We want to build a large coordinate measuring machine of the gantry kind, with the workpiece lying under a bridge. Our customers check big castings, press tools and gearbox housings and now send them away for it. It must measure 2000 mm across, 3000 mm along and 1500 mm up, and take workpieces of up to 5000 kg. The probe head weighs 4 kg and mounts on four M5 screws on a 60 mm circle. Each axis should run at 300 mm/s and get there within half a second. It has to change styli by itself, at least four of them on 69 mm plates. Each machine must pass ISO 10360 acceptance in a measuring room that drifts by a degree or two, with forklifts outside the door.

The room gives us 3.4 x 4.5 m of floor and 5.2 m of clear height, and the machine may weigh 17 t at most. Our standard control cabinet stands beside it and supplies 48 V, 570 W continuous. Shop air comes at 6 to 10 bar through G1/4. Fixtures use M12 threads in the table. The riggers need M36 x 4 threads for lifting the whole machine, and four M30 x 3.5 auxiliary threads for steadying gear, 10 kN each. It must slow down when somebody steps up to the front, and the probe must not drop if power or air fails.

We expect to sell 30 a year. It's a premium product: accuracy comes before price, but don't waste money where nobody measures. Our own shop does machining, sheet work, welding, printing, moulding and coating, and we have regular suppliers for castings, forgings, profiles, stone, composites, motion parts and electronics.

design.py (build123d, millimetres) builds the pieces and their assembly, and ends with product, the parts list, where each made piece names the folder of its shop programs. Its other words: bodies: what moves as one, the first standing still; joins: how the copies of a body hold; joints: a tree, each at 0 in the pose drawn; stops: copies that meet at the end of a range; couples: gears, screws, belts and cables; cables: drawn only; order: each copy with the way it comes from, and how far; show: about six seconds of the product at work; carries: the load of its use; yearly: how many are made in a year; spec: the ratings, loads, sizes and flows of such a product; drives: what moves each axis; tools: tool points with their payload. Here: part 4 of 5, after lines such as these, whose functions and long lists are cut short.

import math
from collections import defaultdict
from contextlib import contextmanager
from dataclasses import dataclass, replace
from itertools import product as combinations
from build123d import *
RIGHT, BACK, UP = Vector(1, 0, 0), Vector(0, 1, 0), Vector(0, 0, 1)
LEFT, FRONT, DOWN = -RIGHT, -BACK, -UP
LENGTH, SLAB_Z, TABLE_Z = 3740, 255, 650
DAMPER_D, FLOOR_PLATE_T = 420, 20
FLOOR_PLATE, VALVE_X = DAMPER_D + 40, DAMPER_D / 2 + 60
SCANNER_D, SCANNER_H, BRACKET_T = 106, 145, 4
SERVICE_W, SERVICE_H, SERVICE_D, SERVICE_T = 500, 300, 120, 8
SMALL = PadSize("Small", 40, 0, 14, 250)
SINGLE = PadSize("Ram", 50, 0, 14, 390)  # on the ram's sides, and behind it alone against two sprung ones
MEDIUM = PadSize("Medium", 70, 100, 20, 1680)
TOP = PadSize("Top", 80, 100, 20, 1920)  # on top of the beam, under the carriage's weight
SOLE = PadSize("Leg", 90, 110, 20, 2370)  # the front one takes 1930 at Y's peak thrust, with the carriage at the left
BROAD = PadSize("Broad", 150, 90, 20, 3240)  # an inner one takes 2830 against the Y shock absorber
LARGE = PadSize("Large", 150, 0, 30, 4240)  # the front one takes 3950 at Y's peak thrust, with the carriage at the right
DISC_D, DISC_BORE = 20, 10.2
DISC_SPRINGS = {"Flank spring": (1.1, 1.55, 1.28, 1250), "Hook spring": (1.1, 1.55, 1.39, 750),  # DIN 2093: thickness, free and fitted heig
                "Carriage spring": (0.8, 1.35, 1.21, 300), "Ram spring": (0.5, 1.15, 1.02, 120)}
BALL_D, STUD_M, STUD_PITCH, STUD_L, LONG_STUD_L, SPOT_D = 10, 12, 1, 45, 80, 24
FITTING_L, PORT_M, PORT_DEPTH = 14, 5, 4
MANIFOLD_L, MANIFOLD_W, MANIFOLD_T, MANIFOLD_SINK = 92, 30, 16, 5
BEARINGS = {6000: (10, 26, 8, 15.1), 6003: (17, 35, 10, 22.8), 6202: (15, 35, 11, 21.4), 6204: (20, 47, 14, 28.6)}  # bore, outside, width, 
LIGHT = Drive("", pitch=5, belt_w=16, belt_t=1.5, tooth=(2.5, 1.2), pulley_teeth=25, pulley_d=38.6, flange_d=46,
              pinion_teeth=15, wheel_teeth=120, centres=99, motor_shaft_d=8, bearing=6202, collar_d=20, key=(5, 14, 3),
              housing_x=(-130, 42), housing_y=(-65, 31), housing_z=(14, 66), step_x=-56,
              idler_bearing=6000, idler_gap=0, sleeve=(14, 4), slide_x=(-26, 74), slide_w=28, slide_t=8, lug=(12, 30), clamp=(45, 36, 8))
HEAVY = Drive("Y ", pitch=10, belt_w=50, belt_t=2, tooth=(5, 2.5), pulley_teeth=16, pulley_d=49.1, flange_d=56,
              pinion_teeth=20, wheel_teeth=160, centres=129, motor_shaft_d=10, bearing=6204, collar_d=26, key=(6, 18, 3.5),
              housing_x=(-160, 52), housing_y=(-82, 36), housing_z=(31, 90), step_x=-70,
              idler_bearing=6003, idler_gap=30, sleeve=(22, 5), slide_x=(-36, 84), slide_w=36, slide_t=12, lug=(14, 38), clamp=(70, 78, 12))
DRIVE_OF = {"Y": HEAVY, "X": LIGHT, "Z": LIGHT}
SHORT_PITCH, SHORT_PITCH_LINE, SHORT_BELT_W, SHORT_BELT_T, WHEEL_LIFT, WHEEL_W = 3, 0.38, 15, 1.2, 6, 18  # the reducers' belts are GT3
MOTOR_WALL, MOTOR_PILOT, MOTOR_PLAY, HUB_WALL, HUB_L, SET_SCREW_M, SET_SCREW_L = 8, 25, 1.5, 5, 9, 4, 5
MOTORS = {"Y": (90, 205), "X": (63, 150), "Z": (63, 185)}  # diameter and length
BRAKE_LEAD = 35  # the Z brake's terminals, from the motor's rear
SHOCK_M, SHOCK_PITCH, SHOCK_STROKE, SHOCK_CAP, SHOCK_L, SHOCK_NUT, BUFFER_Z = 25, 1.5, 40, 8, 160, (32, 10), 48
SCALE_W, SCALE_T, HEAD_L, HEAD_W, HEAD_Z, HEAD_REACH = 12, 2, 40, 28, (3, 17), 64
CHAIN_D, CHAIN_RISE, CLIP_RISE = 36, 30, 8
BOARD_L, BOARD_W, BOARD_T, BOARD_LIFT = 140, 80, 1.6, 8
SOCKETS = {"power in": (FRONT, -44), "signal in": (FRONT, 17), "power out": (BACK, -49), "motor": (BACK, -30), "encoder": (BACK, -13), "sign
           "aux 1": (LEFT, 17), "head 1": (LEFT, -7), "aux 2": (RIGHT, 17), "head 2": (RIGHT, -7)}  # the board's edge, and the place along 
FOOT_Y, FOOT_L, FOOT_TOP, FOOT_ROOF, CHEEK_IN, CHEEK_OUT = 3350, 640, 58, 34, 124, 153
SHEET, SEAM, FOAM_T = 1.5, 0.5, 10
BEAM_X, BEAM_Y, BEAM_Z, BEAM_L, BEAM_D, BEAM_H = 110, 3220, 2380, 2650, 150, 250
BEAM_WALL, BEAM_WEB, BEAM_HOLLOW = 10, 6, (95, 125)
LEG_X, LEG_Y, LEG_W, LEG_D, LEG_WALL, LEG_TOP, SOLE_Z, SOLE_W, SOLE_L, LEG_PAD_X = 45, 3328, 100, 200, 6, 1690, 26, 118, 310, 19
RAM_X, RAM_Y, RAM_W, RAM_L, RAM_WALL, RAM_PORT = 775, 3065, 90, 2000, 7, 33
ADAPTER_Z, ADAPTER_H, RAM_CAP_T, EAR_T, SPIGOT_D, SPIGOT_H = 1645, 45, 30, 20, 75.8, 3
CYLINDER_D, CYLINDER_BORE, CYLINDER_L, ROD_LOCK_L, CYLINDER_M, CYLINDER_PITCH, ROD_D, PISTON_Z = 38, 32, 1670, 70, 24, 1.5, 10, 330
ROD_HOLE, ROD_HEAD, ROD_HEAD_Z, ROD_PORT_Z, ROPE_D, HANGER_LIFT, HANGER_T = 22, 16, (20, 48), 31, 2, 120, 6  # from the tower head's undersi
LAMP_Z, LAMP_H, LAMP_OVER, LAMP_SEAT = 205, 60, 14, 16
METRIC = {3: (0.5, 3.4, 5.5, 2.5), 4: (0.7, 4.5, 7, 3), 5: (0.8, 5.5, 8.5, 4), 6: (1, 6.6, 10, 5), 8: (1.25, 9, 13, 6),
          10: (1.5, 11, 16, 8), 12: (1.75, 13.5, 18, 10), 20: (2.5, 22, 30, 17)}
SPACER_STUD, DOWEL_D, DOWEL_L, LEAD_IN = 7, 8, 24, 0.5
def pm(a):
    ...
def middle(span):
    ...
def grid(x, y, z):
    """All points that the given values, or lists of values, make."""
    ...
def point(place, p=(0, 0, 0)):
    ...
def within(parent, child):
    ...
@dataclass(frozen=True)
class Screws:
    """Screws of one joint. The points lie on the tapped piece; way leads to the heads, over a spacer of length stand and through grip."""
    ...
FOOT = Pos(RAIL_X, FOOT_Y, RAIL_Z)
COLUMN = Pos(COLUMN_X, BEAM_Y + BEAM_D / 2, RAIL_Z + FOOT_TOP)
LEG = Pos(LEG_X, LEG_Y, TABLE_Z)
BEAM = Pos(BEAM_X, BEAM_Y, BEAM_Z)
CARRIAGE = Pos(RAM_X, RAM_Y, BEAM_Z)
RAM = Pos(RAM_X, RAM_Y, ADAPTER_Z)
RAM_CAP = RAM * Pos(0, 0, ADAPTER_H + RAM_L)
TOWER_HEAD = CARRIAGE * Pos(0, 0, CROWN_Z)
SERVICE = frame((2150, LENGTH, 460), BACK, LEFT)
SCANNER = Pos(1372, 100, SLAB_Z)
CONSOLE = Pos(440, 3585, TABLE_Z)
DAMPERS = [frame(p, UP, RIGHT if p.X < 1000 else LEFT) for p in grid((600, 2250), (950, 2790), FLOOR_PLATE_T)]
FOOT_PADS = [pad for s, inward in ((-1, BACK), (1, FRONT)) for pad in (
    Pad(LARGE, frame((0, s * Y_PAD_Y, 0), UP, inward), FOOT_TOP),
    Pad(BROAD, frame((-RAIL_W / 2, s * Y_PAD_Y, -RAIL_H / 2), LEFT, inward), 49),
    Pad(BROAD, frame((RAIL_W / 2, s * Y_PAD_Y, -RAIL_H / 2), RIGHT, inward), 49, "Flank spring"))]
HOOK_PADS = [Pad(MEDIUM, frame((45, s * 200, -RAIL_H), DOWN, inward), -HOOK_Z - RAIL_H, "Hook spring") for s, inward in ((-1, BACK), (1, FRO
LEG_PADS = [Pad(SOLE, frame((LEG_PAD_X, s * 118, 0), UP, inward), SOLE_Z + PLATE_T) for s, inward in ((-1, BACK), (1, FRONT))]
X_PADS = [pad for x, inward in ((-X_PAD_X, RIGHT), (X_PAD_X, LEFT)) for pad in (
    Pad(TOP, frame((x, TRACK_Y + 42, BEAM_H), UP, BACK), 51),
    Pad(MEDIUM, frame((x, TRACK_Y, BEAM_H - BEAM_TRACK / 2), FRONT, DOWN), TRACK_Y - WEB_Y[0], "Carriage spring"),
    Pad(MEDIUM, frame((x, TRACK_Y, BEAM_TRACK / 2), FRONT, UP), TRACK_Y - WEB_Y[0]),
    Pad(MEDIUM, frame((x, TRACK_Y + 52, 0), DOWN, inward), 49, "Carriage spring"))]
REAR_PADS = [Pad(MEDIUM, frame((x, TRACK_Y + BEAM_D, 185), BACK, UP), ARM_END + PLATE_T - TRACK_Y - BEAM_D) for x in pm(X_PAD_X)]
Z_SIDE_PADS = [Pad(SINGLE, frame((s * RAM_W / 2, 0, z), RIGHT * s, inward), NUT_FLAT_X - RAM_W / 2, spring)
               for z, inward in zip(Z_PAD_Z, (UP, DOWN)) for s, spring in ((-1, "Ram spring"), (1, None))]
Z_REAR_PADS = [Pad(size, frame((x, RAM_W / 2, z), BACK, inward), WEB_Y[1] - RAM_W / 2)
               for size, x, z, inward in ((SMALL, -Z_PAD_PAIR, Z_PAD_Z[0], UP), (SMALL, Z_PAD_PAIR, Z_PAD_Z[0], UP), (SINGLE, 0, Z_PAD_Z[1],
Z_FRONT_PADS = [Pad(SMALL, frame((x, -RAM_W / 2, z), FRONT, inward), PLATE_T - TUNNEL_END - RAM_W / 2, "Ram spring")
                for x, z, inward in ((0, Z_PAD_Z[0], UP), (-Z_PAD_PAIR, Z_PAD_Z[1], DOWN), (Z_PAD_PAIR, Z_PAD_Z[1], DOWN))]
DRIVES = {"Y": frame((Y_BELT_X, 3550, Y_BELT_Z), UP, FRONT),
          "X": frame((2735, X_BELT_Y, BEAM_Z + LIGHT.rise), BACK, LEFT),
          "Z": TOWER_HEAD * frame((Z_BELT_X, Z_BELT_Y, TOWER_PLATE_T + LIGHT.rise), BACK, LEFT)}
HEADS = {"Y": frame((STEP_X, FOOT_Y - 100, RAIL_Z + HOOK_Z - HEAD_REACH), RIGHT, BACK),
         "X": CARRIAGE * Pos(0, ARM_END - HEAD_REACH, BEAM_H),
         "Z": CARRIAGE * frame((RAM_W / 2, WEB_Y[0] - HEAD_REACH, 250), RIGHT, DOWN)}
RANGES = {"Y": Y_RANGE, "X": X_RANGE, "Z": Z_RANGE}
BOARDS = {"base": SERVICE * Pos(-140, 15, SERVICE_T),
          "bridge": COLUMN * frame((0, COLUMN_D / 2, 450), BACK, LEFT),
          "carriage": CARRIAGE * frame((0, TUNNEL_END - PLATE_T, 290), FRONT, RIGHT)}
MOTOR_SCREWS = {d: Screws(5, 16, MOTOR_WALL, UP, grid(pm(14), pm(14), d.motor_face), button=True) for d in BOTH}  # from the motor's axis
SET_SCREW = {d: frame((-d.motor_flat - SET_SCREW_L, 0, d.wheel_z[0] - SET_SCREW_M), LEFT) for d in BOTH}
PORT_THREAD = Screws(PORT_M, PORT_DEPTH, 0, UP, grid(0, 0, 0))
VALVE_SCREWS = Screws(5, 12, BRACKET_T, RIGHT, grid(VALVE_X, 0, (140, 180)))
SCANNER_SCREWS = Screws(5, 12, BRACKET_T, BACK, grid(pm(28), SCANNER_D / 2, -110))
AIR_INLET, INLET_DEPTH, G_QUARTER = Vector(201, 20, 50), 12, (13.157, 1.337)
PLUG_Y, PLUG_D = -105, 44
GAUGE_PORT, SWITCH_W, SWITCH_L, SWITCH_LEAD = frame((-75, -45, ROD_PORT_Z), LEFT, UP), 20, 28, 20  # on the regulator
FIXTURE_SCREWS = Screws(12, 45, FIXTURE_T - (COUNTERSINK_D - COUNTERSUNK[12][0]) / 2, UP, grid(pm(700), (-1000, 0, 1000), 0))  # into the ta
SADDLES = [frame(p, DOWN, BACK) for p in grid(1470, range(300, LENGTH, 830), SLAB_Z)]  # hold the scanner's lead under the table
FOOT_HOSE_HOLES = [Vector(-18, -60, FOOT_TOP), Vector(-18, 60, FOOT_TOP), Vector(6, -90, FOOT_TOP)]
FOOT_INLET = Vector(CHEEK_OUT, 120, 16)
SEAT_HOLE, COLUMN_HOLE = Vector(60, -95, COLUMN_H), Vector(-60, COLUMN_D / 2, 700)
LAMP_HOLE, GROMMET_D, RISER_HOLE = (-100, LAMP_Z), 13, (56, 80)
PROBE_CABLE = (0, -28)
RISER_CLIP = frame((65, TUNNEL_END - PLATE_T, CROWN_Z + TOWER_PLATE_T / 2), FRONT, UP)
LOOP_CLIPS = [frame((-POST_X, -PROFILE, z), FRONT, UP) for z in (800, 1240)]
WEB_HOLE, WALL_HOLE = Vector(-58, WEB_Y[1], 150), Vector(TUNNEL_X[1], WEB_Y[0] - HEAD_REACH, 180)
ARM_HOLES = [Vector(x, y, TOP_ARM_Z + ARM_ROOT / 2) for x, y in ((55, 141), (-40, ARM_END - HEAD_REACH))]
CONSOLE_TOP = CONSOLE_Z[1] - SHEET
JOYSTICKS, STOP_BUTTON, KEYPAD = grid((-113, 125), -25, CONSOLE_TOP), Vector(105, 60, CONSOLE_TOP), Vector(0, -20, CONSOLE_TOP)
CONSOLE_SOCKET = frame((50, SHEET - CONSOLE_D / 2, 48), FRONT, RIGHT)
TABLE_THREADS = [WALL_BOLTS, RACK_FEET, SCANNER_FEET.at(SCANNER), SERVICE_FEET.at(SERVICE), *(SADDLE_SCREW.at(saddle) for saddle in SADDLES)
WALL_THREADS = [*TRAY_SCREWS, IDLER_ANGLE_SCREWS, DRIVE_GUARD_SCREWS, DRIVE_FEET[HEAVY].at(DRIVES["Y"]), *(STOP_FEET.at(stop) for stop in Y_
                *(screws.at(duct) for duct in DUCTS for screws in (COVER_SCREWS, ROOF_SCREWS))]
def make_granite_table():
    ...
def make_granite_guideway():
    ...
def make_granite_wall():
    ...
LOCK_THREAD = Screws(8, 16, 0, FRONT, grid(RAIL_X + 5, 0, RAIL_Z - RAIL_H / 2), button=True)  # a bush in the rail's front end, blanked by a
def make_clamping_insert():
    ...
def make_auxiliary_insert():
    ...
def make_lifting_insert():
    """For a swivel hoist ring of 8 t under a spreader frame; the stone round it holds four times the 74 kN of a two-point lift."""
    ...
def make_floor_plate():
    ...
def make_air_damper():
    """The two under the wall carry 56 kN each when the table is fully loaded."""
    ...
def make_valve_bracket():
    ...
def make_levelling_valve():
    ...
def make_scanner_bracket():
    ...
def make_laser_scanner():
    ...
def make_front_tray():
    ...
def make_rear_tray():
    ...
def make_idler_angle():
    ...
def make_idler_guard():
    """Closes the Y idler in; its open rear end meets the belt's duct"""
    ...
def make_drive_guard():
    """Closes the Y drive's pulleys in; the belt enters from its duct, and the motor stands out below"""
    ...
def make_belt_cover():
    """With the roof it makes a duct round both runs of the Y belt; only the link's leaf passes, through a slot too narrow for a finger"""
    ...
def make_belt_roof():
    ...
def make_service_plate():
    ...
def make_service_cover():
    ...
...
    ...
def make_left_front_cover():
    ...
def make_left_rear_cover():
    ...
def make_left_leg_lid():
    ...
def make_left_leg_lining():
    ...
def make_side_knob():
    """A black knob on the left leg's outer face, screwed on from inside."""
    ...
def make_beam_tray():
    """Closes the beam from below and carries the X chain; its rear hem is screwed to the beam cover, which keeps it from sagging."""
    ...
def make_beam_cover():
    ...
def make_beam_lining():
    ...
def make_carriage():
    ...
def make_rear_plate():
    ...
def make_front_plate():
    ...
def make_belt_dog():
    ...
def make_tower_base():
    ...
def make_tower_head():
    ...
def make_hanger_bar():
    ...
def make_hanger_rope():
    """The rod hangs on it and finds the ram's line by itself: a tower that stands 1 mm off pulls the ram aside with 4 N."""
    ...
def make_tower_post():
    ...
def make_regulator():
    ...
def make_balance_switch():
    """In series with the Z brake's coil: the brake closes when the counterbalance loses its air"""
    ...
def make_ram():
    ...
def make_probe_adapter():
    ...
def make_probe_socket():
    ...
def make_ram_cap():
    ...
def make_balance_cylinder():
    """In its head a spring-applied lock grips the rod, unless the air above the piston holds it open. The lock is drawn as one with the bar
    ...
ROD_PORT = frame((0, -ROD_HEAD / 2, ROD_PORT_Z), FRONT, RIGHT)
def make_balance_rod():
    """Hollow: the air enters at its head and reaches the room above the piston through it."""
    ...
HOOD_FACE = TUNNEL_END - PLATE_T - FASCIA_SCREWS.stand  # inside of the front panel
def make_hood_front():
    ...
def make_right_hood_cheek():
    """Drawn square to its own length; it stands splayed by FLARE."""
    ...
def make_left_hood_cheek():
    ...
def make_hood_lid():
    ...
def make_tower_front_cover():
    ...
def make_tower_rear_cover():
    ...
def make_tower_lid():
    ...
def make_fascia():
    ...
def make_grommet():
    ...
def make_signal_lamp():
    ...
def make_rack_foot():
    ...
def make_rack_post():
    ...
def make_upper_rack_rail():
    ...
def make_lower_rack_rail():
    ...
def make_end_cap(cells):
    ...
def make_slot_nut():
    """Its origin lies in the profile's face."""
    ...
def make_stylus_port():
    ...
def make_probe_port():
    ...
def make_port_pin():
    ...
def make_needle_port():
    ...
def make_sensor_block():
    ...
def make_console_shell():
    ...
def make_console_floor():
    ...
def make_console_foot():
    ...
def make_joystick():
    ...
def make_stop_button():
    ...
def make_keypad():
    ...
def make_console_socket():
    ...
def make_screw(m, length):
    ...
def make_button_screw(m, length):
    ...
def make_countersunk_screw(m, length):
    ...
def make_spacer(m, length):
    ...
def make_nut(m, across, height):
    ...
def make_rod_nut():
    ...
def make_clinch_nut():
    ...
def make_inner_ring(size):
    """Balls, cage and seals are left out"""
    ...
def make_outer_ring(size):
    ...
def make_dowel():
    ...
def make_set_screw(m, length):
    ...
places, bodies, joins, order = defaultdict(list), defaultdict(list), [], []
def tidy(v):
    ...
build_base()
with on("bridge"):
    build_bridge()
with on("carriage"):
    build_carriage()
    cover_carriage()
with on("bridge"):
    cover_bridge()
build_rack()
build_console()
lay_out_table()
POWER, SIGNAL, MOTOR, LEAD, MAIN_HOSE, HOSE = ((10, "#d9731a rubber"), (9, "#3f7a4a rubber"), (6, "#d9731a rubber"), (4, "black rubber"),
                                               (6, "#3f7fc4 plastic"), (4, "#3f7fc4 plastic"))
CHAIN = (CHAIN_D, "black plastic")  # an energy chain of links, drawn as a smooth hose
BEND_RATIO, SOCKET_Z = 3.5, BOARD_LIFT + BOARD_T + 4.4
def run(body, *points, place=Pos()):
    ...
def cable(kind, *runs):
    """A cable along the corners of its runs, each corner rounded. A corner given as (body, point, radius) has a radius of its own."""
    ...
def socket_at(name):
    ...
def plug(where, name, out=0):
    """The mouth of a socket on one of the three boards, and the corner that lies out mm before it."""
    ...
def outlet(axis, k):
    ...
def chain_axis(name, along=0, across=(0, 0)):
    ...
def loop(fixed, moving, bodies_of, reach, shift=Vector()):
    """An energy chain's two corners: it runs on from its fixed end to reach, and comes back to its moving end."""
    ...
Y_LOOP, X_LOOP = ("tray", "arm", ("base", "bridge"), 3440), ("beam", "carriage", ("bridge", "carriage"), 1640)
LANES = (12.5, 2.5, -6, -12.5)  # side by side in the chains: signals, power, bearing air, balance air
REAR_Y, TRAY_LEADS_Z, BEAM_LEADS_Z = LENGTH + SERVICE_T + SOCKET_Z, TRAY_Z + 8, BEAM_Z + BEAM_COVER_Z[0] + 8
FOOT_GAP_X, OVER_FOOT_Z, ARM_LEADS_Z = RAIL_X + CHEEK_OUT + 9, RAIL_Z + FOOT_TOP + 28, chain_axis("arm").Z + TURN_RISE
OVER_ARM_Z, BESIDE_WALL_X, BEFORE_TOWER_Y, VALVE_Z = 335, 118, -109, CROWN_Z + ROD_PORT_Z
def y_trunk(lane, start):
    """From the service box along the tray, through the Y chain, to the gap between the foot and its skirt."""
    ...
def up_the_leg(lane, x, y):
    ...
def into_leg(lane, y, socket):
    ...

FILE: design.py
def x_trunk(lane, start):
    """From the right leg along the beam's tray, through the X chain, over the carriage's top arm."""
    across, y, last = BACK * LANES[lane], 3345 + 14 * lane, start[-1][1]
    fixed, moving, turn, x = chain_axis("beam") + across, chain_axis("carriage") + across, 1260 + 15 * lane, RAM_X + riser_x(lane)
    return [*start, *run("bridge", (2590, last.Y, last.Z), (2450, y, BEAM_LEADS_Z), (turn, y, BEAM_LEADS_Z), (turn, fixed.Y, fixed.Z)), *loop(*X_LOOP, across),
            *run("carriage", (x, moving.Y, moving.Z), (x, RAM_Y + 372, BEAM_Z + 240), (x, RAM_Y + 372, BEAM_Z + OVER_ARM_Z))]


def riser_x(lane):
    return 11 * lane - 87


def out_of_leg(socket, z):
    mouth = plug("bridge", socket, 60)
    x = mouth[1][1].X
    return mouth + run("bridge", (x, 3470, 2160), (x, 3470, z))


def round_the_carriage(lane, z, socket):
    x, mouth = -BESIDE_WALL_X - 12 * (1 - lane), within(CARRIAGE, BOARDS["carriage"]) * Pos(socket_at(socket))
    p = mouth.position
    return run("carriage", (riser_x(lane), 250, OVER_ARM_Z), (x, 170, OVER_ARM_Z), (x, 60, OVER_ARM_Z), (x, -20, z), (x, p.Y, z), (p.X, p.Y, z), p, place=CARRIAGE)


def base_leads():
    box, motor = lambda *points: run("base", *points, place=SERVICE), point(DRIVES["Y"], motor_end("Y"))
    board, z = within(SERVICE, BOARDS["base"]).position, SERVICE_T + SOCKET_Z

    def to_motor(socket, out, x, y, rise):
        start, near = plug("base", socket, out), LENGTH + 10
        level = start[1][1].Z
        return start + run("base", (2450, REAR_Y, level), (2550, near, level), (x, near, level), (x, near, motor.Z + rise), (x, y, motor.Z + rise))

    under, x, lying = SLAB_Z - CLIP_RISE, SADDLES[0].position.X, TABLE_Z + 3
    turns = [(2478, 2990), (2358, 2990), (2358, 3110), (2478, 3110)] * 3  # the temperature sensor's spare lead lies coiled by the wall
    coil = [("base", Vector(*corner, lying + 1.2 * k), 55) for k, corner in enumerate(turns[:-2])]
    return [
        *(cable(kind, box((board.X + SOCKETS[name][1], PLUG_Y + PLUG_D / 2, z)), plug("base", name)) for kind, name in ((POWER, "power in"), (SIGNAL, "signal in"))),
        cable(MOTOR, to_motor("motor", 47, motor.X, motor.Y + MOTORS["Y"][0] / 2, 45)),
        cable(LEAD, to_motor("encoder", 55, motor.X - 12, motor.Y + 25.3, 12)),
        cable(LEAD, plug("base", "aux 2"), box((55, board.Y + SOCKETS["aux 2"][1], z + 4))),
        cable(LEAD, plug("base", "aux 1", 22), box((board.X - BOARD_L / 2 - 22, board.Y + SOCKETS["aux 1"][1], 55), (50, 60, 55))),
        cable(LEAD, box((-190, PLUG_Y - 10, z + 15), (-218, PLUG_Y - 10, z + 15)), run("base", (2368, REAR_Y + 15, under), (x, REAR_Y + 15, under), (x, 135, under), (x, 135, 130)),
              run("base", (SCANNER_D / 2, 35, 130 - SLAB_Z), place=SCANNER)),
        cable(LEAD, plug("base", "head 2", 30), run("base", (2190, REAR_Y, 280), (1870, REAR_Y, 280), (1870, REAR_Y, lying), (1870, 3690, lying), (2478, 3690, lying)),
              coil, run("base", (coil[-1][1].X, 3510, lying), (1993, 3510, lying))),
        cable(MOTOR[:1] + ("black rubber",), run("base", (0, 0, 10), (0, 0, 45), place=CONSOLE * CONSOLE_SOCKET),
              run("base", (640, 3426, TABLE_Z + 10), (640, REAR_Y + 15, TABLE_Z + 10), (640, REAR_Y + 15, 265), (2195, REAR_Y + 15, 265)), box((-45, PLUG_Y, z + 15), (-110, PLUG_Y, z + 15))),
    ]


def console_leads():
    inside = lambda *points: run("base", *points, place=CONSOLE)
    z = CONSOLE_TOP - 40
    leads = [cable(LEAD, inside((p.X, p.Y, z), (p.X, p.Y, z - 18), (p.X / 3, p.Y / 2, z - 18), (p.X / 3, p.Y / 2, CONSOLE_TOP - 16))) for p in (*JOYSTICKS, STOP_BUTTON)]
    mouth = point(CONSOLE_SOCKET, (0, 0, -16))
    return leads + [cable(LEAD, inside(mouth, (mouth.X, -60, mouth.Z), (mouth.X, -60, CONSOLE_TOP - 16)))]


def damper_hoses():
    x = VALVE_X - 20
    side = lambda k, y, z=170: point(DAMPERS[k], (x, 0, z)) + BACK * y
    port = (DAMPER_D / 2 + FITTING_L, 0, 60)
    last = point(DAMPERS[3], port)
    return [
        cable(MAIN_HOSE, run("base", (80, 0, 50), (80, -270, 50), place=SERVICE), run("base", side(1, LENGTH + 50 - DAMPERS[1].position.Y), side(1, 20))),
        cable(MAIN_HOSE, run("base", side(1, -20), side(0, 20))),
        cable(MAIN_HOSE, run("base", side(0, -20), side(0, -90), side(2, -90), side(2, -20))),
        *(cable(MAIN_HOSE, run("base", (x, 0, 120), (x, 0, 60), port, place=place)) for place in DAMPERS[:3]),
        cable(MAIN_HOSE, run("base", side(2, 20, 140), side(2, 200, 140), last + Vector(-60, -1400, 0), last + LEFT * 60, last)),
    ]


def foot_hoses():
    hoses, z, to_foot = [], FOOT_ROOF - MANIFOLD_T / 2, FOOT.inverse()
    for k, s in enumerate(pm(1)):
        start = [point(to_foot, outlet("Y", n + 6 * (1 - k))) for n in range(6)]
        top, inner, outer = (pad.port for pad in FOOT_PADS[3 * k:3 * k + 3])
        under, hole, leg = HOOK_PADS[k].port, FOOT_HOSE_HOLES[k], point(LEG, LEG_PADS[k].port)
        ways = [(start[2], (start[2].X, s * 95, z), (top.X, s * 135, top.Z), top),
                *((p, (p.X, s * 75, z), (port.X, s * 75, z), (port.X, s * 75, port.Z), port) for p, port in ((start[0], inner), (start[4], outer))),
                (start[5], (start[5].X, s * 50, z), (112, s * 50, z), (112, s * 50, under.Z), (under.X, s * 50, under.Z), under)]
        hoses += [cable(HOSE, run("bridge", *way, place=FOOT)) for way in ways]
        seat, hollow = point(COLUMN, SEAT_HOLE) + RIGHT * 3 * s, point(BEAM, (BEAM_L + 40, *BEAM_HOLLOW)) + BACK * 3 * s
        hoses.append(cable(HOSE, run("bridge", start[1], (hole.X, hole.Y, z), (hole.X, hole.Y, 140), place=FOOT),
                           run("bridge", seat + DOWN * 120, (seat.X, seat.Y, hollow.Z), hollow,
                               (leg.X, hollow.Y, hollow.Z), (leg.X, LEG_Y + 3 * s, 2200), (leg.X, LEG_Y + 3 * s, leg.Z), leg)))
    return hoses


def bridge_leads():
    motor, head = point(DRIVES["X"], motor_end("X")), point(HEADS["Y"], (-HEAD_L / 2, 0, middle(HEAD_Z)))
    mouth = plug("bridge", "head 1", 25)

    def over(socket, x, y, z, r):
        start = plug("bridge", socket, 60)
        return start + run("bridge", (start[1][1].X, 3484, 2160), (x, 3484, 2380), (x, 3484, z), (x, y, z), (x, y, motor.Z + r))

    return [
        cable(MOTOR, over("motor", motor.X, motor.Y + 70, 2525, MOTORS["X"][0] / 2)),
        cable(LEAD, over("encoder", motor.X - 12, motor.Y + 12, 2540, 25.3)),
        cable(LEAD, run("bridge", head, head + FRONT * 25, (FOOT_GAP_X + 15, head.Y - 25, head.Z), (FOOT_GAP_X + 15, 3497, head.Z), (FOOT_GAP_X, 3497, 1440), (FOOT_GAP_X, 3497, OVER_FOOT_Z),
                        (mouth[1][1].X, 3497, OVER_FOOT_Z), (mouth[1][1].X, 3497, 1760), mouth[1][1] + DOWN * 60), mouth[::-1]),
    ]


def carriage_hoses():
    ways, to_carriage = [], CARRIAGE.inverse()
    x_ports, z_ports = ([point(to_carriage, outlet(axis, n)) for n in range(12)] for axis in "XZ")
    for k, s in enumerate(pm(1)):
        start, (top, upper, lower, bottom), rear = x_ports[6 * k:], (pad.port for pad in X_PADS[4 * k:4 * k + 4]), REAR_PADS[k].port
        y, over = upper.Y, BEAM_H + 12
        ways += [(start[0], (s * 50, start[0].Y, start[0].Z), (s * 50, y, bottom.Z), (s * 50, bottom.Y, bottom.Z), bottom),
                 *((p, (port.X, y, p.Z), port) for p, port in ((start[1], lower), (start[2], upper))),
                 (start[3], (s * 64, y, start[3].Z), (s * 64, y, over), (s * 64, top.Y + 30, top.Z), top + BACK * 30, top),
                 (start[4], (s * 46, y, start[4].Z), (s * 46, y, over), (s * 46, rear.Y, over), (rear.X, rear.Y, over), rear)]
    gap, front = 58, z_ports[0].Y
    to_side = lambda p, z, port: (p, (p.X, front, z), (math.copysign(gap + 2, p.X), front, z), (port.X, port.Y, z), port)
    to_rear = lambda p, z, port: (p, (p.X, front, z), (math.copysign(gap, p.X), front, z), (math.copysign(gap, p.X), 56, z), (port.X, port.Y, z), port)
    to_front = lambda p, port: (p, (p.X, front, port.Z + math.copysign(42, p.Z - port.Z)), port + UP * math.copysign(14, p.Z - port.Z), port)
    side, rear, face = ([pad.port for pad in pads] for pads in (Z_SIDE_PADS, Z_REAR_PADS, Z_FRONT_PADS))
    ways += [(x_ports[5], (WEB_HOLE.X, x_ports[5].Y, WEB_HOLE.Z), (WEB_HOLE.X, front, WEB_HOLE.Z), (z_ports[6].X, front, WEB_HOLE.Z), z_ports[6]),
             to_rear(z_ports[7], 130, rear[0]), to_side(z_ports[8], 110, side[0]), to_front(z_ports[9], face[0]), to_side(z_ports[10], 110, side[1]), to_rear(z_ports[11], 130, rear[1]),
             to_rear(z_ports[0], 245, rear[2]), to_side(z_ports[1], 295, side[2]), to_front(z_ports[2], face[1]), to_front(z_ports[3], face[2]), to_side(z_ports[5], 280, side[3]),
             ((-45, -42, VALVE_Z), (0, -42, VALVE_Z), (0, -ROD_HEAD / 2 - FITTING_L, VALVE_Z))]
    return [cable(HOSE, run("carriage", *way, place=CARRIAGE)) for way in ways]


def carriage_leads():
    here = lambda *points: run("carriage", *points, place=CARRIAGE)
    mouth = {name: point(within(CARRIAGE, BOARDS["carriage"]), socket_at(name)) for name in SOCKETS}
    motor = point(within(CARRIAGE, DRIVES["Z"]), motor_end("Z"))
    x_head, z_head = (point(within(CARRIAGE, HEADS[axis]), (s * HEAD_L / 2, 0, middle(HEAD_Z))) for axis, s in (("X", -1), ("Z", 1)))
    y, front, top = mouth["motor"].Y, BEFORE_TOWER_Y, motor.Z + MOTORS["Z"][0] / 2
    clip_y, held = point(RISER_CLIP, UP * CLIP_RISE).Y, point(LOOP_CLIPS[0], UP * CLIP_RISE)
    rise = lambda p, x: (p, p + UP * 15, (p.X, front, 370), (p.X, front, 500), (x, clip_y, 800))
    down_to_motor = lambda x, along, z: ((x, clip_y, z), (x, motor.Y + along, z), (x, motor.Y + along, top - abs(x - motor.X) / 6))
    hole, cap = ARM_HOLES[1], point(within(CARRIAGE, RAM_CAP), (*PROBE_CABLE, RAM_CAP_T + 16))
    brake, switch = motor + Vector(-MOTORS["Z"][0] / 2, BRAKE_LEAD), point(within(CARRIAGE, TOWER_HEAD) * GAUGE_PORT, (SWITCH_W / 2, 0, SWITCH_LEAD))
    return [
        cable(MOTOR, here(*rise(mouth["motor"], motor.X), *down_to_motor(motor.X, 60, top + 24))),
        cable(LEAD, here(*rise(mouth["encoder"], motor.X + 8), (motor.X + 8, clip_y, motor.Z), motor + RIGHT * 8)),
        cable(LEAD, here(mouth["aux 2"], mouth["aux 2"] + RIGHT * 35, (95, front, 370), (95, front, 500), (motor.X + 14, clip_y, 800), *down_to_motor(motor.X + 14, BRAKE_LEAD, top + 16))),
        cable(LEAD, here(brake, (switch.X, brake.Y, brake.Z), (switch.X, switch.Y, brake.Z), switch)),
        cable(LEAD, here(mouth["aux 1"], (LAMP_HOLE[0], y, mouth["aux 1"].Z), (LAMP_HOLE[0], y, LAMP_Z), (LAMP_HOLE[0], HOOD_FACE - SHEET - LAMP_SEAT, LAMP_Z))),
        cable(LEAD, here(z_head, (z_head.X, z_head.Y, WALL_HOLE.Z), (BESIDE_WALL_X, WALL_HOLE.Y, WALL_HOLE.Z), (BESIDE_WALL_X, y, WALL_HOLE.Z),
                         (BESIDE_WALL_X, y, mouth["head 2"].Z), mouth["head 2"])),
        cable(LEAD, here(x_head, (hole.X, hole.Y, x_head.Z), (hole.X, hole.Y, OVER_ARM_Z + 15), (-107, 150, OVER_ARM_Z + 15), (-107, -30, OVER_ARM_Z + 15),
                         (-107, -70, mouth["head 1"].Z), (-107, y, mouth["head 1"].Z), mouth["head 1"])),
        cable(LEAD, here(*rise(mouth["signal out"], held.X)[:4], (held.X, held.Y, 700), (held.X, held.Y, 1280), (-70, -76, 1280), (-70, -76, 1230)),
              [("carriage", point(CARRIAGE, (-70, -76, 895)), 20), ("ram", point(CARRIAGE, (-30, -62, 895)), 20)],
              run("ram", (-30, -62, cap.Z), cap, place=CARRIAGE), run("ram", (*PROBE_CABLE, 200), (0, 0, 100), (0, 0, 36), place=RAM)),
    ]


def trunks():
    inlet, rise, out = point(FOOT, FOOT_INLET), point(FOOT, FOOT_HOSE_HOLES[2]), point(COLUMN, COLUMN_HOLE)
    air_in, air_out, air_x = outlet("Y", 3), outlet("Y", 9), point(CARRIAGE.inverse(), outlet("X", 11))
    hole, riser = ARM_HOLES[0], Vector(*RISER_HOLE)
    balance_leg = y_trunk(3, run("base", (77, 0, 40), (77, -36, 40), place=SERVICE)) + up_the_leg(3, 2670, 3500) + run("bridge", (2670, 3500, 2352), (2640, 3470, 2352))
    return [
        cable(CHAIN, run("base", chain_axis("tray", 15)), loop(*Y_LOOP), run("bridge", chain_axis("arm", 15))),
        cable(CHAIN, run("bridge", chain_axis("beam", 15)), loop(*X_LOOP), run("carriage", chain_axis("carriage", 15))),
        cable(SIGNAL, y_trunk(0, plug("base", "signal out", 65)), into_leg(0, 3530, "signal in")),
        cable(POWER, y_trunk(1, plug("base", "power out", 36)), into_leg(1, 3515, "power in")),
        cable(MAIN_HOSE, y_trunk(2, run("base", (65, 0, 40), (65, -25, 40), place=SERVICE)),
              run("bridge", (FOOT_GAP_X + 22, inlet.Y, ARM_LEADS_Z + 30), (FOOT_GAP_X + 22, inlet.Y, inlet.Z), (air_in.X, inlet.Y, inlet.Z), air_in + BACK * 20, air_in)),
        cable(SIGNAL, x_trunk(0, out_of_leg("signal out", 2310)), round_the_carriage(0, 145, "signal in")),
        cable(POWER, x_trunk(1, out_of_leg("power out", 2325)), round_the_carriage(1, 160, "power in")),
        cable(MAIN_HOSE, x_trunk(2, run("bridge", air_out, (rise.X, rise.Y, air_out.Z), rise + UP * 100, out + FRONT * 60, out + BACK * 40, (out.X, out.Y + 40, 2338), (2640, 3470, 2338))),
              run("carriage", (riser_x(2), 320, OVER_ARM_Z), (hole.X, 200, OVER_ARM_Z), (hole.X, hole.Y, OVER_ARM_Z), (hole.X, hole.Y, air_x.Z), air_x, place=CARRIAGE)),
        cable(MAIN_HOSE, x_trunk(3, balance_leg),
              run("carriage", (riser_x(3), 325, OVER_ARM_Z), (70, 201, OVER_ARM_Z), (70, 150, OVER_ARM_Z), (70, 150, 520), riser + UP * 700, riser + UP * VALVE_Z,
                  (riser.X, -54, VALVE_Z), (-45, -54, VALVE_Z), place=CARRIAGE)),
    ]


# Rails, all from the controller cabinet through the main plug; the machine itself carries no mains.
# Six of the plug's 16 A contacts take the three motor pairs, one core each; its 5 A contacts take only 24 V and signals:
#   48 V   three fused servo drivers, one pair of 1.5 mm2 cores each; Y 8 A (11 A at its peak), X and Z 2.5 A (10 A). Each board taps its motor's pair and passes the rest on.
#   24 V   2 A, fused again on each board: air valve, pressure switch, Z brake, signal lamp, braking relays. Scanner and console are fed straight from the main plug.
#    5 V   0.5 A, made on each board: the motor's encoder and the read heads.
#    0 V   is earthed in the cabinet; each board's steel spacers bond its frame to it.
# Read heads send A, B and the reference mark R as three RS-422 pairs, and one limit line; motor encoders send A and B as pairs. The trunks are screened twisted pairs,
# ended with 120 ohms in the cabinet. Each board keeps twenty lines and passes 35 on; the trunk is wired so that those in use land on the next board's own pins,
# and the last four on the probe socket. After power-up each axis is homed on its reference mark, which lies inside the range.
# Base board:     Y motor, Y encoder, pressure switch (aux 1), air valve (aux 2), temperature sensor (head 2); head 1 is spare.
# Bridge board:   X motor, X encoder, Y read head (head 1); head 2 and both aux are spare.
# Carriage board: Z motor, Z encoder, signal lamp (aux 1), Z brake (aux 2), X and Z read heads (head 1, 2), probe socket (signal out).
# Stop circuit:   category 1. The stop button's two contacts and the pressure switch make the cabinet's safety module brake all axes under power (56 mm from 300 mm/s);
#                 0.5 s later it opens the 48 V contactor, the Z brake's return and the RUN line. Without RUN, as in a power cut, each board's relay falls back
#                 and puts 1.5 ohms across its motor, which alone stops the bridge in about 70 mm and the carriage in 60. The air valve shuts only at standstill.
#                 A limit mark only makes its driver brake, and bars that direction; the shock absorbers' 40 mm lie beyond it.
#                 The scanner's two outputs go straight to the safety module, which then slows the axes.
#                 The counterbalance's pressure switch is looped into the Z brake's feed by a two-core lead: under 2.3 bar the brake closes, and the following error stops the machine.
# Air, 5.5 bar:   one line through the air-saving valve to the Y, X and Z manifolds and the 30 pads (50 Nl/min, 5 bar at the last);
#                 a second, always open, to the counterbalance's regulator (57 Nl/min while the ram rises); a third to the dampers' three valves.
cables = [*trunks(), *base_leads(), *console_leads(), *damper_hoses(), *foot_hoses(), *bridge_leads(), *carriage_hoses(), *carriage_leads()]


def copies(piece, shape):
    return [place * shape for place in places[piece]]


if __name__ == "__main__":
    assembly = Compound(children=[
        *copies("Granite table", make_granite_table()),  # Granite table
        *copies("Granite guideway", make_granite_guideway()),  # Granite guideway
        *copies("Granite wall", make_granite_wall()),  # Granite wall
        *copies("Clamping insert", make_clamping_insert()),  # Clamping insert
        *copies("Auxiliary insert", make_auxiliary_insert()),  # Auxiliary insert
        *copies("Lifting insert", make_lifting_insert()),  # Lifting insert
        *copies("Floor plate", make_floor_plate()),  # Floor plate
        *copies("Air damper", make_air_damper()),  # Air damper
        *copies("Valve bracket", make_valve_bracket()),  # Valve bracket
        *copies("Levelling valve", make_levelling_valve()),  # Levelling valve
        *copies("Scanner bracket", make_scanner_bracket()),  # Scanner bracket
        *copies("Laser scanner", make_laser_scanner()),  # Laser scanner
        *copies("Service plate", make_service_plate()),  # Service plate
        *copies("Service cover", make_service_cover()),  # Service cover
        *copies("Air unit", make_air_unit()),  # Air unit
        *copies("Main plug", make_main_plug()),  # Main plug
        *copies("Front tray", make_front_tray()),  # Front tray
        *copies("Rear tray", make_rear_tray()),  # Rear tray
        *copies("Idler angle", make_idler_angle()),  # Idler angle
        *copies("Idler guard", make_idler_guard()),  # Idler guard
        *copies("Drive guard", make_drive_guard()),  # Drive guard
        *copies("Belt cover", make_belt_cover()),  # Belt cover
        *copies("Belt roof", make_belt_roof()),  # Belt roof
        *copies("Fixture plate", make_fixture_plate()),  # Fixture plate
        *copies("Upper edge guard", make_upper_edge_guard()),  # Upper edge guard
        *copies("Lower edge guard", make_lower_edge_guard()),  # Lower edge guard
        *copies("Temperature sensor", make_temperature_sensor()),  # Temperature sensor
        *copies("Small pad", make_pad(SMALL)),  # Small pad
        *copies("Ram pad", make_pad(SINGLE)),  # Ram pad
        *copies("Medium pad", make_pad(MEDIUM)),  # Medium pad
        *copies("Top pad", make_pad(TOP)),  # Top pad
        *copies("Leg pad", make_pad(SOLE)),  # Leg pad
        *copies("Broad pad", make_pad(BROAD)),  # Broad pad
        *copies("Large pad", make_pad(LARGE)),  # Large pad
        *copies("Flank spring", make_disc_spring("Flank spring")),  # Flank spring
        *copies("Hook spring", make_disc_spring("Hook spring")),  # Hook spring
        *copies("Carriage spring", make_disc_spring("Carriage spring")),  # Carriage spring
        *copies("Ram spring", make_disc_spring("Ram spring")),  # Ram spring
        *copies("Ball seat", make_ball_seat()),  # Ball seat
        *copies("Ball stud", make_ball_stud()),  # Ball stud
        *copies("Long ball stud", make_long_ball_stud()),  # Long ball stud
        *copies("Lock nut", make_nut(12, 18, 6)),  # Lock nut
        *copies("Fitting 4", make_fitting(4)),  # Fitting 4
        *copies("Fitting 6", make_fitting(6)),  # Fitting 6
        *copies("Manifold", make_manifold()),  # Manifold
        *copies("Gallery plug", make_set_screw(PORT_M, 5)),  # Gallery plug
        *copies("Set screw", make_set_screw(SET_SCREW_M, SET_SCREW_L)),  # Set screw
        *copies("Drive housing", make_drive_housing()),  # Drive housing
        *copies("Y drive housing", make_y_drive_housing()),  # Y drive housing
        *copies("Bearing cap", make_bearing_cap()),  # Bearing cap
        *copies("Y bearing cap", make_y_bearing_cap()),  # Y bearing cap
        *copies("Bearing spacer", make_bearing_spacer()),  # Bearing spacer
        *copies("Y bearing spacer", make_y_bearing_spacer()),  # Y bearing spacer
        *copies("Outer spacer", make_outer_spacer()),  # Outer spacer
        *copies("Y outer spacer", make_y_outer_spacer()),  # Y outer spacer
        *copies("Drive shaft", make_drive_shaft()),  # Drive shaft
        *copies("Y drive shaft", make_y_drive_shaft()),  # Y drive shaft
        *copies("Shaft washer", make_shaft_washer()),  # Shaft washer
        *copies("Bearing 6202 inner ring", make_inner_ring(6202)),  # Bearing 6202 inner ring
        *copies("Bearing 6202 outer ring", make_outer_ring(6202)),  # Bearing 6202 outer ring
        *copies("Bearing 6204 inner ring", make_inner_ring(6204)),  # Bearing 6204 inner ring
        *copies("Bearing 6204 outer ring", make_outer_ring(6204)),  # Bearing 6204 outer ring
        *copies("Bearing 6000 inner ring", make_inner_ring(6000)),  # Bearing 6000 inner ring
        *copies("Bearing 6000 outer ring", make_outer_ring(6000)),  # Bearing 6000 outer ring
        *copies("Bearing 6003 inner ring", make_inner_ring(6003)),  # Bearing 6003 inner ring
        *copies("Bearing 6003 outer ring", make_outer_ring(6003)),  # Bearing 6003 outer ring
        *copies("Key", make_key(LIGHT)),  # Key
        *copies("Y key", make_key(HEAVY)),  # Y key
        *copies("Belt pulley", make_belt_pulley(LIGHT)),  # Belt pulley
        *copies("Y belt pulley", make_belt_pulley(HEAVY)),  # Y belt pulley
        *copies("Reducer wheel", make_reducer_wheel(LIGHT)),  # Reducer wheel
        *copies("Y reducer wheel", make_reducer_wheel(HEAVY)),  # Y reducer wheel
        *copies("Motor pinion", make_motor_pinion(LIGHT)),  # Motor pinion
        *copies("Y motor pinion", make_motor_pinion(HEAVY)),  # Y motor pinion
        *copies("Reducer belt", make_reducer_belt(LIGHT)),  # Reducer belt
        *copies("Y reducer belt", make_reducer_belt(HEAVY)),  # Y reducer belt
        *copies("Y motor", make_motor("Y")),  # Y motor
        *copies("Y motor shaft", make_rotor("Y")),  # Y motor shaft
        *copies("Y belt", make_axis_belt("Y")),  # Y belt
        *copies("Y scale", make_scale("Y")),  # Y scale
        *copies("X motor", make_motor("X")),  # X motor
        *copies("X motor shaft", make_rotor("X")),  # X motor shaft
        *copies("X belt", make_axis_belt("X")),  # X belt
        *copies("X scale", make_scale("X")),  # X scale
        *copies("Z motor", make_motor("Z")),  # Z motor
        *copies("Z motor shaft", make_rotor("Z")),  # Z motor shaft
        *copies("Z belt", make_axis_belt("Z")),  # Z belt
        *copies("Z scale", make_scale("Z")),  # Z scale
        *copies("Idler wheel", make_idler_wheel()),  # Idler wheel
        *copies("Y idler wheel", make_y_idler_wheel()),  # Y idler wheel
        *copies("Idler sleeve", make_idler_sleeve()),  # Idler sleeve
        *copies("Y idler sleeve", make_y_idler_sleeve()),  # Y idler sleeve
        *copies("Idler slide", make_idler_slide()),  # Idler slide
        *copies("Y idler slide", make_y_idler_slide()),  # Y idler slide
        *copies("Tension lug", make_tension_lug()),  # Tension lug
        *copies("Y tension lug", make_y_tension_lug()),  # Y tension lug
        *copies("Belt link", make_belt_link()),  # Belt link
        *copies("Y belt link", make_y_belt_link()),  # Y belt link
        *copies("Belt clamp", make_belt_clamp()),  # Belt clamp
        *copies("Y belt clamp", make_y_belt_clamp()),  # Y belt clamp
        *copies("Y idler spacer", make_y_idler_spacer()),  # Y idler spacer
        *copies("Z idler slide", make_z_idler_slide()),  # Z idler slide
        *copies("Z tension lug", make_z_tension_lug()),  # Z tension lug
        *copies("Stop block", make_stop_block()),  # Stop block
        *copies("Buffer", make_buffer()),  # Buffer
        *copies("Large buffer", make_large_buffer()),  # Large buffer
        *copies("Buffer nut", make_nut(SHOCK_M, *SHOCK_NUT)),  # Buffer nut
        *copies("Read head", make_read_head()),  # Read head
        *copies("Head block", make_head_block()),  # Head block
        *copies("Chain end", make_chain_end()),  # Chain end
        *copies("Junction board", make_junction_board()),  # Junction board
        *copies("Drive foot", make_drive_foot()),  # Drive foot
        *copies("Hook plate", make_hook_plate()),  # Hook plate
        *copies("Drive arm", make_drive_arm()),  # Drive arm
        *copies("Foot skirt", make_foot_skirt()),  # Foot skirt
        *copies("Foot cap", make_foot_cap()),  # Foot cap
        *copies("Column flange", make_column_flange()),  # Column flange
        *copies("Column", make_column()),  # Column
        *copies("Beam seat", make_beam_seat()),  # Beam seat
        *copies("Right end plate", make_right_end_plate()),  # Right end plate
        *copies("Left end plate", make_left_end_plate()),  # Left end plate
        *copies("Leg tube", make_leg_tube()),  # Leg tube
        *copies("Leg sole", make_leg_sole()),  # Leg sole
        *copies("Beam", make_beam()),  # Beam
        *copies("Beam strip", make_beam_strip()),  # Beam strip
        *copies("Right front cover", make_right_front_cover()),  # Right front cover
        *copies("Right rear cover", make_right_rear_cover()),  # Right rear cover
        *copies("Right leg lid", make_right_leg_lid()),  # Right leg lid
        *copies("Left front cover", make_left_front_cover()),  # Left front cover
        *copies("Left rear cover", make_left_rear_cover()),  # Left rear cover
        *copies("Left leg lid", make_left_leg_lid()),  # Left leg lid
        *copies("Beam tray", make_beam_tray()),  # Beam tray
        *copies("Beam cover", make_beam_cover()),  # Beam cover
        *copies("Tower front cover", make_tower_front_cover()),  # Tower front cover
        *copies("Tower rear cover", make_tower_rear_cover()),  # Tower rear cover
        *copies("Tower lid", make_tower_lid()),  # Tower lid
        *copies("Right leg lining", make_right_leg_lining()),  # Right leg lining
        *copies("Left leg lining", make_left_leg_lining()),  # Left leg lining
        *copies("Beam lining", make_beam_lining()),  # Beam lining
        *copies("Side knob", make_side_knob()),  # Side knob
        *copies("Carriage", make_carriage()),  # Carriage
        *copies("Rear plate", make_rear_plate()),  # Rear plate
        *copies("Front plate", make_front_plate()),  # Front plate
        *copies("Belt dog", make_belt_dog()),  # Belt dog

        *copies("Tower base", make_tower_base()),  # Tower base
        *copies("Tower head", make_tower_head()),  # Tower head
        *copies("Ram cap", make_ram_cap()),  # Ram cap
        *copies("Tower post", make_tower_post()),  # Tower post
        *copies("Regulator", make_regulator()),  # Regulator
        *copies("Balance switch", make_balance_switch()),  # Balance switch
        *copies("Ram", make_ram()),  # Ram
        *copies("Probe adapter", make_probe_adapter()),  # Probe adapter
        *copies("Probe socket", make_probe_socket()),  # Probe socket
        *copies("Balance cylinder", make_balance_cylinder()),  # Balance cylinder
        *copies("Balance rod", make_balance_rod()),  # Balance rod
        *copies("Hanger rope", make_hanger_rope()),  # Hanger rope
        *copies("Hanger bar", make_hanger_bar()),  # Hanger bar
        *copies("Rod nut", make_rod_nut()),  # Rod nut
        *copies("Clinch nut", make_clinch_nut()),  # Clinch nut
        *copies("Cable saddle", make_cable_saddle()),  # Cable saddle
        *copies("Cable clip", make_cable_clip()),  # Cable clip
        *copies("Hood front", make_hood_front()),  # Hood front
        *copies("Left hood cheek", make_left_hood_cheek()),  # Left hood cheek
        *copies("Right hood cheek", make_right_hood_cheek()),  # Right hood cheek
        *copies("Hood lid", make_hood_lid()),  # Hood lid
        *copies("Fascia", make_fascia()),  # Fascia
        *copies("Grommet", make_grommet()),  # Grommet
        *copies("Signal lamp", make_signal_lamp()),  # Signal lamp
        *copies("Rack foot", make_rack_foot()),  # Rack foot
        *copies("Rack post", make_rack_post()),  # Rack post
        *copies("Upper rack rail", make_upper_rack_rail()),  # Upper rack rail
        *copies("Lower rack rail", make_lower_rack_rail()),  # Lower rack rail
        *copies("End cap", make_end_cap(1)),  # End cap
        *copies("Wide end cap", make_end_cap(2)),  # Wide end cap
        *copies("Slot nut", make_slot_nut()),  # Slot nut
        *copies("Stylus port", make_stylus_port()),  # Stylus port
        *copies("Probe port", make_probe_port()),  # Probe port
        *copies("Port pin", make_port_pin()),  # Port pin
        *copies("Sensor block", make_sensor_block()),  # Sensor block
        *copies("Needle port", make_needle_port()),  # Needle port
        *copies("Console shell", make_console_shell()),  # Console shell
        *copies("Console floor", make_console_floor()),  # Console floor
        *copies("Console foot", make_console_foot()),  # Console foot
        *copies("Joystick", make_joystick()),  # Joystick
        *copies("Stop button", make_stop_button()),  # Stop button
        *copies("Keypad", make_keypad()),  # Keypad
        *copies("Console socket", make_console_socket()),  # Console socket
        *copies("Fixture screw", make_countersunk_screw(FIXTURE_SCREWS.m, FIXTURE_SCREWS.length)),  # Fixture screw
        *copies("Dowel", make_dowel()),  # Dowel
        *copies("Screw M4x10", make_screw(4, 10)),  # Screw M4x10
        *copies("Screw M4x12", make_screw(4, 12)),  # Screw M4x12
        *copies("Screw M4x16", make_screw(4, 16)),  # Screw M4x16
        *copies("Screw M4x20", make_screw(4, 20)),  # Screw M4x20
        *copies("Screw M4x25", make_screw(4, 25)),  # Screw M4x25
        *copies("Screw M4x30", make_screw(4, 30)),  # Screw M4x30
        *copies("Screw M4x40", make_screw(4, 40)),  # Screw M4x40
        *copies("Screw M4x90", make_screw(4, 90)),  # Screw M4x90
        *copies("Screw M5x12", make_screw(5, 12)),  # Screw M5x12
        *copies("Screw M5x16", make_screw(5, 16)),  # Screw M5x16
        *copies("Screw M5x20", make_screw(5, 20)),  # Screw M5x20
        *copies("Screw M5x25", make_screw(5, 25)),  # Screw M5x25
        *copies("Screw M5x30", make_screw(5, 30)),  # Screw M5x30
        *copies("Screw M5x60", make_screw(5, 60)),  # Screw M5x60
        *copies("Screw M6x16", make_screw(6, 16)),  # Screw M6x16
        *copies("Screw M6x25", make_screw(6, 25)),  # Screw M6x25
        *copies("Screw M6x30", make_screw(6, 30)),  # Screw M6x30
        *copies("Screw M6x40", make_screw(6, 40)),  # Screw M6x40
        *copies("Screw M8x20", make_screw(8, 20)),  # Screw M8x20
        *copies("Screw M8x25", make_screw(8, 25)),  # Screw M8x25
        *copies("Screw M8x30", make_screw(8, 30)),  # Screw M8x30
        *copies("Screw M8x35", make_screw(8, 35)),  # Screw M8x35
        *copies("Screw M8x40", make_screw(8, 40)),  # Screw M8x40
        *copies("Screw M8x110", make_screw(8, 110)),  # Screw M8x110
        *copies("Screw M10x35", make_screw(10, 35)),  # Screw M10x35
        *copies("Screw M10x40", make_screw(10, 40)),  # Screw M10x40
        *copies("Screw M10x70", make_screw(10, 70)),  # Screw M10x70
        *copies("Screw M10x140", make_screw(10, 140)),  # Screw M10x140
        *copies("Screw M12x30", make_screw(12, 30)),  # Screw M12x30
        *copies("Screw M12x40", make_screw(12, 40)),  # Screw M12x40
        *copies("Screw M12x45", make_screw(12, 45)),  # Screw M12x45
        *copies("Screw M20x220", make_screw(20, 220)),  # Screw M20x220
        *copies("Button screw M3x6", make_button_screw(3, 6)),  # Button screw M3x6
        *copies("Button screw M4x8", make_button_screw(4, 8)),  # Button screw M4x8
        *copies("Button screw M4x10", make_button_screw(4, 10)),  # Button screw M4x10
        *copies("Button screw M5x6", make_button_screw(5, 6)),  # Button screw M5x6
        *copies("Button screw M5x8", make_button_screw(5, 8)),  # Button screw M5x8
        *copies("Button screw M5x12", make_button_screw(5, 12)),  # Button screw M5x12
        *copies("Button screw M5x16", make_button_screw(5, 16)),  # Button screw M5x16
        *copies("Button screw M6x16", make_button_screw(6, 16)),  # Button screw M6x16
        *copies("Button screw M6x30", make_button_screw(6, 30)),  # Button screw M6x30
        *copies("Button screw M6x35", make_button_screw(6, 35)),  # Button screw M6x35
        *copies("Button screw M8x16", make_button_screw(8, 16)),  # Button screw M8x16
        *copies("Button screw M8x20", make_button_screw(8, 20)),  # Button screw M8x20
        *copies("Spacer M3x8", make_spacer(3, 8)),  # Spacer M3x8
        *copies("Spacer M5x10", make_spacer(5, 10)),  # Spacer M5x10
        *copies("Spacer M5x30", make_spacer(5, 30)),  # Spacer M5x30
        *copies("Spacer M5x35", make_spacer(5, 35)),  # Spacer M5x35
        *copies("Spacer M5x38", make_spacer(5, 38)),  # Spacer M5x38
        *copies("Spacer M5x45", make_spacer(5, 45)),  # Spacer M5x45
        *copies("Spacer M5x50", make_spacer(5, 50)),  # Spacer M5x50
        *copies("Spacer M5x55", make_spacer(5, 55)),  # Spacer M5x55
        *copies("Spacer M5x67", make_spacer(5, 67)),  # Spacer M5x67
        *copies("Spacer M5x70", make_spacer(5, 70)),  # Spacer M5x70
        *copies("Spacer M5x90", make_spacer(5, 90)),  # Spacer M5x90
        *copies("Spacer M5x120", make_spacer(5, 120)),  # Spacer M5x120
        *copies("Spacer M5x125", make_spacer(5, 125)),  # Spacer M5x125
        *copies("Spacer M5x140", make_spacer(5, 140)),  # Spacer M5x140
        *copies("Spacer M5x165", make_spacer(5, 165)),  # Spacer M5x165
    ])


# ---------------------------------------------------------------- the product
AL, AL_SHEET, AL_PROFILE, CASTING = "aluminium 6061-T6", "aluminium 5052-H32", "aluminium 6063-T6", "aluminium A356"
STEEL, STEEL_SHEET, STAINLESS_BAR = "mild steel S235", "steel DC01", "stainless steel 303"
WHITE, BLACK, DARK, GREY = "#d9d8d5 paint", "#1d1c1f paint", "#333436 paint", "#7d8083 paint"
BRONZE, ANODISED, BLUE = "#83765e anodised aluminium", "aluminium", "#62a3e0 rubber"
GRANITE, GILDED, SOLDER_MASK = "#3e3f3c paint", "#c9a84a paint", "#1d6b3a plastic"
MOTOR_NAMES = {"Y": "DC servo motor 48 V 330 W 1.3 Nm 2400 rpm with encoder", "X": "DC servo motor 48 V 100 W 0.28 Nm 3400 rpm with encoder",
               "Z": "DC servo motor 48 V 100 W 0.28 Nm 3400 rpm with encoder and spring-applied brake 24 V 2 Nm"}
INLET_THREAD = {"male": False, "d": G_QUARTER[0], "pitch": G_QUARTER[1], "from": tidy(AIR_INLET), "to": tidy(AIR_INLET + BACK * INLET_DEPTH)}


def made(name, material, finish, **more):
    return {name: {"folder": name.lower().replace(" ", "_"), "material": material, "finish": finish, **more}}


def bought(what, **more):
    return {"bought": what, **more}


def span(start, end):
    return {"from": [0, 0, start], "to": [0, 0, end]}


def stud(m, length):
    return dict(male=True, d=m, pitch=METRIC[m][0], **span(0, -length))


def threads(*patterns):
    return [{"male": False, "d": s.m, "pitch": METRIC[s.m][0], "from": tidy(p), "to": tidy(p - s.way * s.depth)} for s in patterns for p in s.points]


def stud_thread(length):
    return [dict(male=True, d=STUD_M, pitch=STUD_PITCH, **span(5, length))]


def pad_threads(pads):
    return [{"male": False, "d": STUD_M, "pitch": STUD_PITCH, "from": tidy(point(p.place, (0, 0, p.nut))), "to": tidy(point(p.place, (0, 0, p.nut - 20)))} for p in pads]


def belt_name(axis):
    """The heavy belt has one tooth more, because its tall teeth ride on the smooth idler."""
    d = DRIVE_OF[axis]
    teeth = round(2 * belt_centres(axis) / d.pitch + d.pulley_teeth) + (1 if d is HEAVY else 0)
    return f"toothed belt {d.belt_w} AT{d.pitch}, endless with steel cords, {1260 if d is LIGHT else 8500} N, {teeth} teeth"


def bought_pad(size):
    area = size.length * size.width or math.pi / 4 * size.length ** 2
    shape = f"{size.length} x {size.width}" if size.width else f"{size.length} round"
    return bought(f"flat porous air bearing {shape} x {size.t}, lapped, {size.load} N at 5 bar", material="aluminium", finish="aluminium",
                  grams=round(area * size.t * 0.0025), threads=threads(PORT_THREAD.at(pad_port(size))))


def bought_for(d, belt, grams):
    """A drive's key, pulleys and short belt; belt: that one's length; grams: of each."""
    hub_thread = Screws(SET_SCREW_M, 4, 0, LEFT, grid(-d.motor_shaft_d / 2 - HUB_WALL, 0, SET_SCREW[d].position.Z))
    keyed = f"bore {d.shaft_d} with keyway"
    parts = {"Key": bought(f"parallel key DIN 6885 A {d.key[0]} x {d.key[0]} x {d.key[1]}", material="steel", finish="steel"),
             "Belt pulley": bought(f"timing pulley AT{d.pitch}, {d.pulley_teeth} teeth, {keyed}", material="aluminium", finish="aluminium"),
             "Reducer wheel": bought(f"timing pulley GT3 3 mm, {d.wheel_teeth} teeth, {keyed}", material="aluminium", finish="aluminium"),
             "Motor pinion": bought(f"timing pulley GT3 3 mm, {d.pinion_teeth} teeth, bore {d.motor_shaft_d}, hub with thread M4", material="steel", finish="steel",
                                    threads=threads(hub_thread)),
             "Reducer belt": bought(f"toothed belt GT3 {belt}-3MGT-{SHORT_BELT_W}, 300 N", material="rubber", finish="black rubber")}
    return {d.piece(name): {**part, "grams": mass} for (name, part), mass in zip(parts.items(), grams)}


def made_for_both(name, material, finish):
    return {**made(name, material, finish), **made(HEAVY.piece(name), material, finish)}


def scale_name(axis):
    return f"glass-ceramic scale {scale_span(axis)[1] - scale_span(axis)[0]} with reference and limit marks"


def work(axis, newtons, rated):
    return {"drive": axis, "by": "motor", "out": axis, "travel": RANGES[axis][1] - RANGES[axis][0], "newtons": newtons, "rated": rated}


def balance_air():
    """From the fitting on the rod's head to the room above the piston."""
    ends = point(TOWER_HEAD * ROD_PORT, (0, 0, 2)), point(CARRIAGE, (ROD_D, 0, PISTON_Z + 60))
    return {"of": "air", "bar": BALANCE_BAR, "in": tidy(ends[0]), "out": tidy(ends[1]), "bore": 2}


def fastener(name):
    kind, _, size = name.rpartition(" ")
    m, length = map(int, size[1:].split("x"))
    if kind != "Spacer":
        return bought(f"{'ISO4762' if kind == 'Screw' else 'ISO7380'} {size}")
    inside = dict(male=False, d=m, pitch=METRIC[m][0], **span(length, max(length - 12, 2)))
    return bought(f"hexagon spacer M{m} x {length}, male and female", material="steel", finish="zinc steel", grams=round(length * m * m / 60, 1), threads=[stud(m, SPACER_STUD), inside])


pieces = {
    "Granite table": bought("granite surface plate 2150 x 3740 x 395, lapped, with bonded bushes", material="granite", finish=GRANITE, grams=9_490_000,
                            threads=threads(*TABLE_THREADS)),
    "Granite guideway": bought("granite straight edge 345 x 3740 x 395, lapped", material="granite", finish=GRANITE, grams=1_530_000),
    "Granite wall": bought("granite guide beam 390 x 3740 x 1215, lapped, with bonded bushes", material="granite", finish=GRANITE, grams=2_880_000,
                           threads=threads(*WALL_THREADS, LOCK_THREAD)),
    **made("Clamping insert", STAINLESS_BAR, "stainless steel"),
    **made("Auxiliary insert", STAINLESS_BAR, "stainless steel"),
    **made("Lifting insert", STAINLESS_BAR, "stainless steel"),
    **made("Floor plate", STEEL, DARK),
    "Air damper": bought("membrane air spring 420 x 235, 68 kN at 5.5 bar", material="aluminium", finish=DARK, grams=65_000),
    **made("Valve bracket", STEEL, DARK),
    "Levelling valve": bought("levelling valve for air springs, 6 bar", material="aluminium", finish="aluminium", grams=350, threads=threads(VALVE_SCREWS)),
    **made("Scanner bracket", STEEL, DARK),
    "Laser scanner": bought("safety laser scanner 24 V 8 W, 270 degrees", finish="#e6c414 paint", grams=1200, threads=threads(SCANNER_SCREWS)),
    **made("Service plate", STEEL, "zinc steel"),
    **made("Service cover", AL_SHEET, DARK),
    "Air unit": bought("air service unit G1/4: filter, regulator 5.5 bar, solenoid valve 24 V 2 W, pressure switch", material="aluminium", finish="#9aa0a6 paint", grams=1100,
                       threads=[INLET_THREAD]),
    "Main plug": bought("heavy-duty socket, keyed, 8 x 16 A and 96 x 5 A", material="aluminium", finish="#8c9094 paint", grams=380),
    **made("Front tray", STEEL_SHEET, BLACK),
    **made("Rear tray", STEEL_SHEET, BLACK),
    **made("Idler angle", STEEL, DARK),
    **made("Idler guard", AL_SHEET, BLACK),
    **made("Drive guard", AL_SHEET, BLACK),
    **made("Belt cover", AL_SHEET, BLACK),
    **made("Belt roof", AL_SHEET, BLACK),
    **made("Fixture plate", AL, "#17181a anodised aluminium"),
    **made("Upper edge guard", "foam", BLUE),
    **made("Lower edge guard", "foam", BLUE),
    "Temperature sensor": bought("workpiece temperature sensor Pt100", finish="black plastic", grams=120),
    **{f"{size.name} pad": bought_pad(size) for size in (SMALL, SINGLE, MEDIUM, TOP, SOLE, BROAD, LARGE)},
    **{name: bought(f"disc spring DIN 2093 {DISC_D} x {DISC_BORE} x {t}, free height {free}, {newtons} N at {fitted}", material="spring steel", finish="blackened steel",
                    grams=round(1.8 * t, 1)) for name, (t, free, fitted, newtons) in DISC_SPRINGS.items()},
    **made("Ball seat", "bearing steel 100Cr6", "blackened steel"),
    **made("Ball stud", "alloy steel 42CrMo4", "blackened steel", threads=stud_thread(STUD_L)),
    **made("Long ball stud", "alloy steel 42CrMo4", "blackened steel", threads=stud_thread(LONG_STUD_L)),
    "Lock nut": bought("ISO4035 M12x1"),
    "Fitting 4": bought("push-in fitting M5 for 4 mm hose", material="brass", finish="nickel", grams=4, threads=[stud(PORT_M, PORT_DEPTH)]),
    "Fitting 6": bought("push-in fitting M5 for 6 mm hose", material="brass", finish="nickel", grams=6, threads=[stud(PORT_M, PORT_DEPTH)]),
    **made("Manifold", AL, ANODISED),
    "Gallery plug": bought("ISO4026 M5x5"),
    "Set screw": bought("ISO4026 M4x5"),
    **made_for_both("Drive housing", AL, ANODISED),
    **made_for_both("Bearing cap", STEEL_SHEET, "zinc steel"),
    **made_for_both("Bearing spacer", "steel C45", "steel"),
    **made_for_both("Outer spacer", "steel C45", "steel"),
    **made_for_both("Drive shaft", "steel C45", "steel"),
    **made("Shaft washer", STEEL_SHEET, "zinc steel"),
    **{f"Bearing {size} {ring} ring": bought(f"BEARING {size}") for size in BEARINGS for ring in ("inner", "outer")},
    **bought_for(LIGHT, 426, (3, 65, 260, 25, 15)),
    **bought_for(HEAVY, 564, (5, 220, 420, 40, 20)),
    "Y motor": bought(MOTOR_NAMES["Y"], material="steel", finish=BLACK, grams=4100, threads=threads(MOTOR_SCREWS[HEAVY])),
    "Y motor shaft": bought(MOTOR_NAMES["Y"], material="steel", finish="steel", grams=1300),
    "Y belt": bought(belt_name("Y"), material="rubber", finish="#2b2b2b rubber", grams=2000),
    "Y scale": bought(scale_name("Y"), material="glass", finish=GILDED, grams=185),
    "X motor": bought(MOTOR_NAMES["X"], material="steel", finish=BLACK, grams=1400, threads=threads(MOTOR_SCREWS[LIGHT])),
    "X motor shaft": bought(MOTOR_NAMES["X"], material="steel", finish="steel", grams=450),
    "X belt": bought(belt_name("X"), material="rubber", finish="#2b2b2b rubber", grams=290),
    "X scale": bought(scale_name("X"), material="glass", finish=GILDED, grams=125),
    "Z motor": bought(MOTOR_NAMES["Z"], material="steel", finish=BLACK, grams=1750, threads=threads(MOTOR_SCREWS[LIGHT])),
    "Z motor shaft": bought(MOTOR_NAMES["Z"], material="steel", finish="steel", grams=500),
    "Z belt": bought(belt_name("Z"), material="rubber", finish="#2b2b2b rubber", grams=210),
    "Z scale": bought(scale_name("Z"), material="glass", finish=GILDED, grams=95),
    **made_for_both("Idler wheel", AL, ANODISED),
    **made_for_both("Idler sleeve", STAINLESS_BAR, "stainless steel"),
    **made("Y idler spacer", STAINLESS_BAR, "stainless steel"),
    **made_for_both("Idler slide", STEEL, "zinc steel"),
    **made("Z idler slide", STEEL, "zinc steel"),
    **made_for_both("Tension lug", AL, ANODISED),
    **made("Z tension lug", AL, ANODISED),
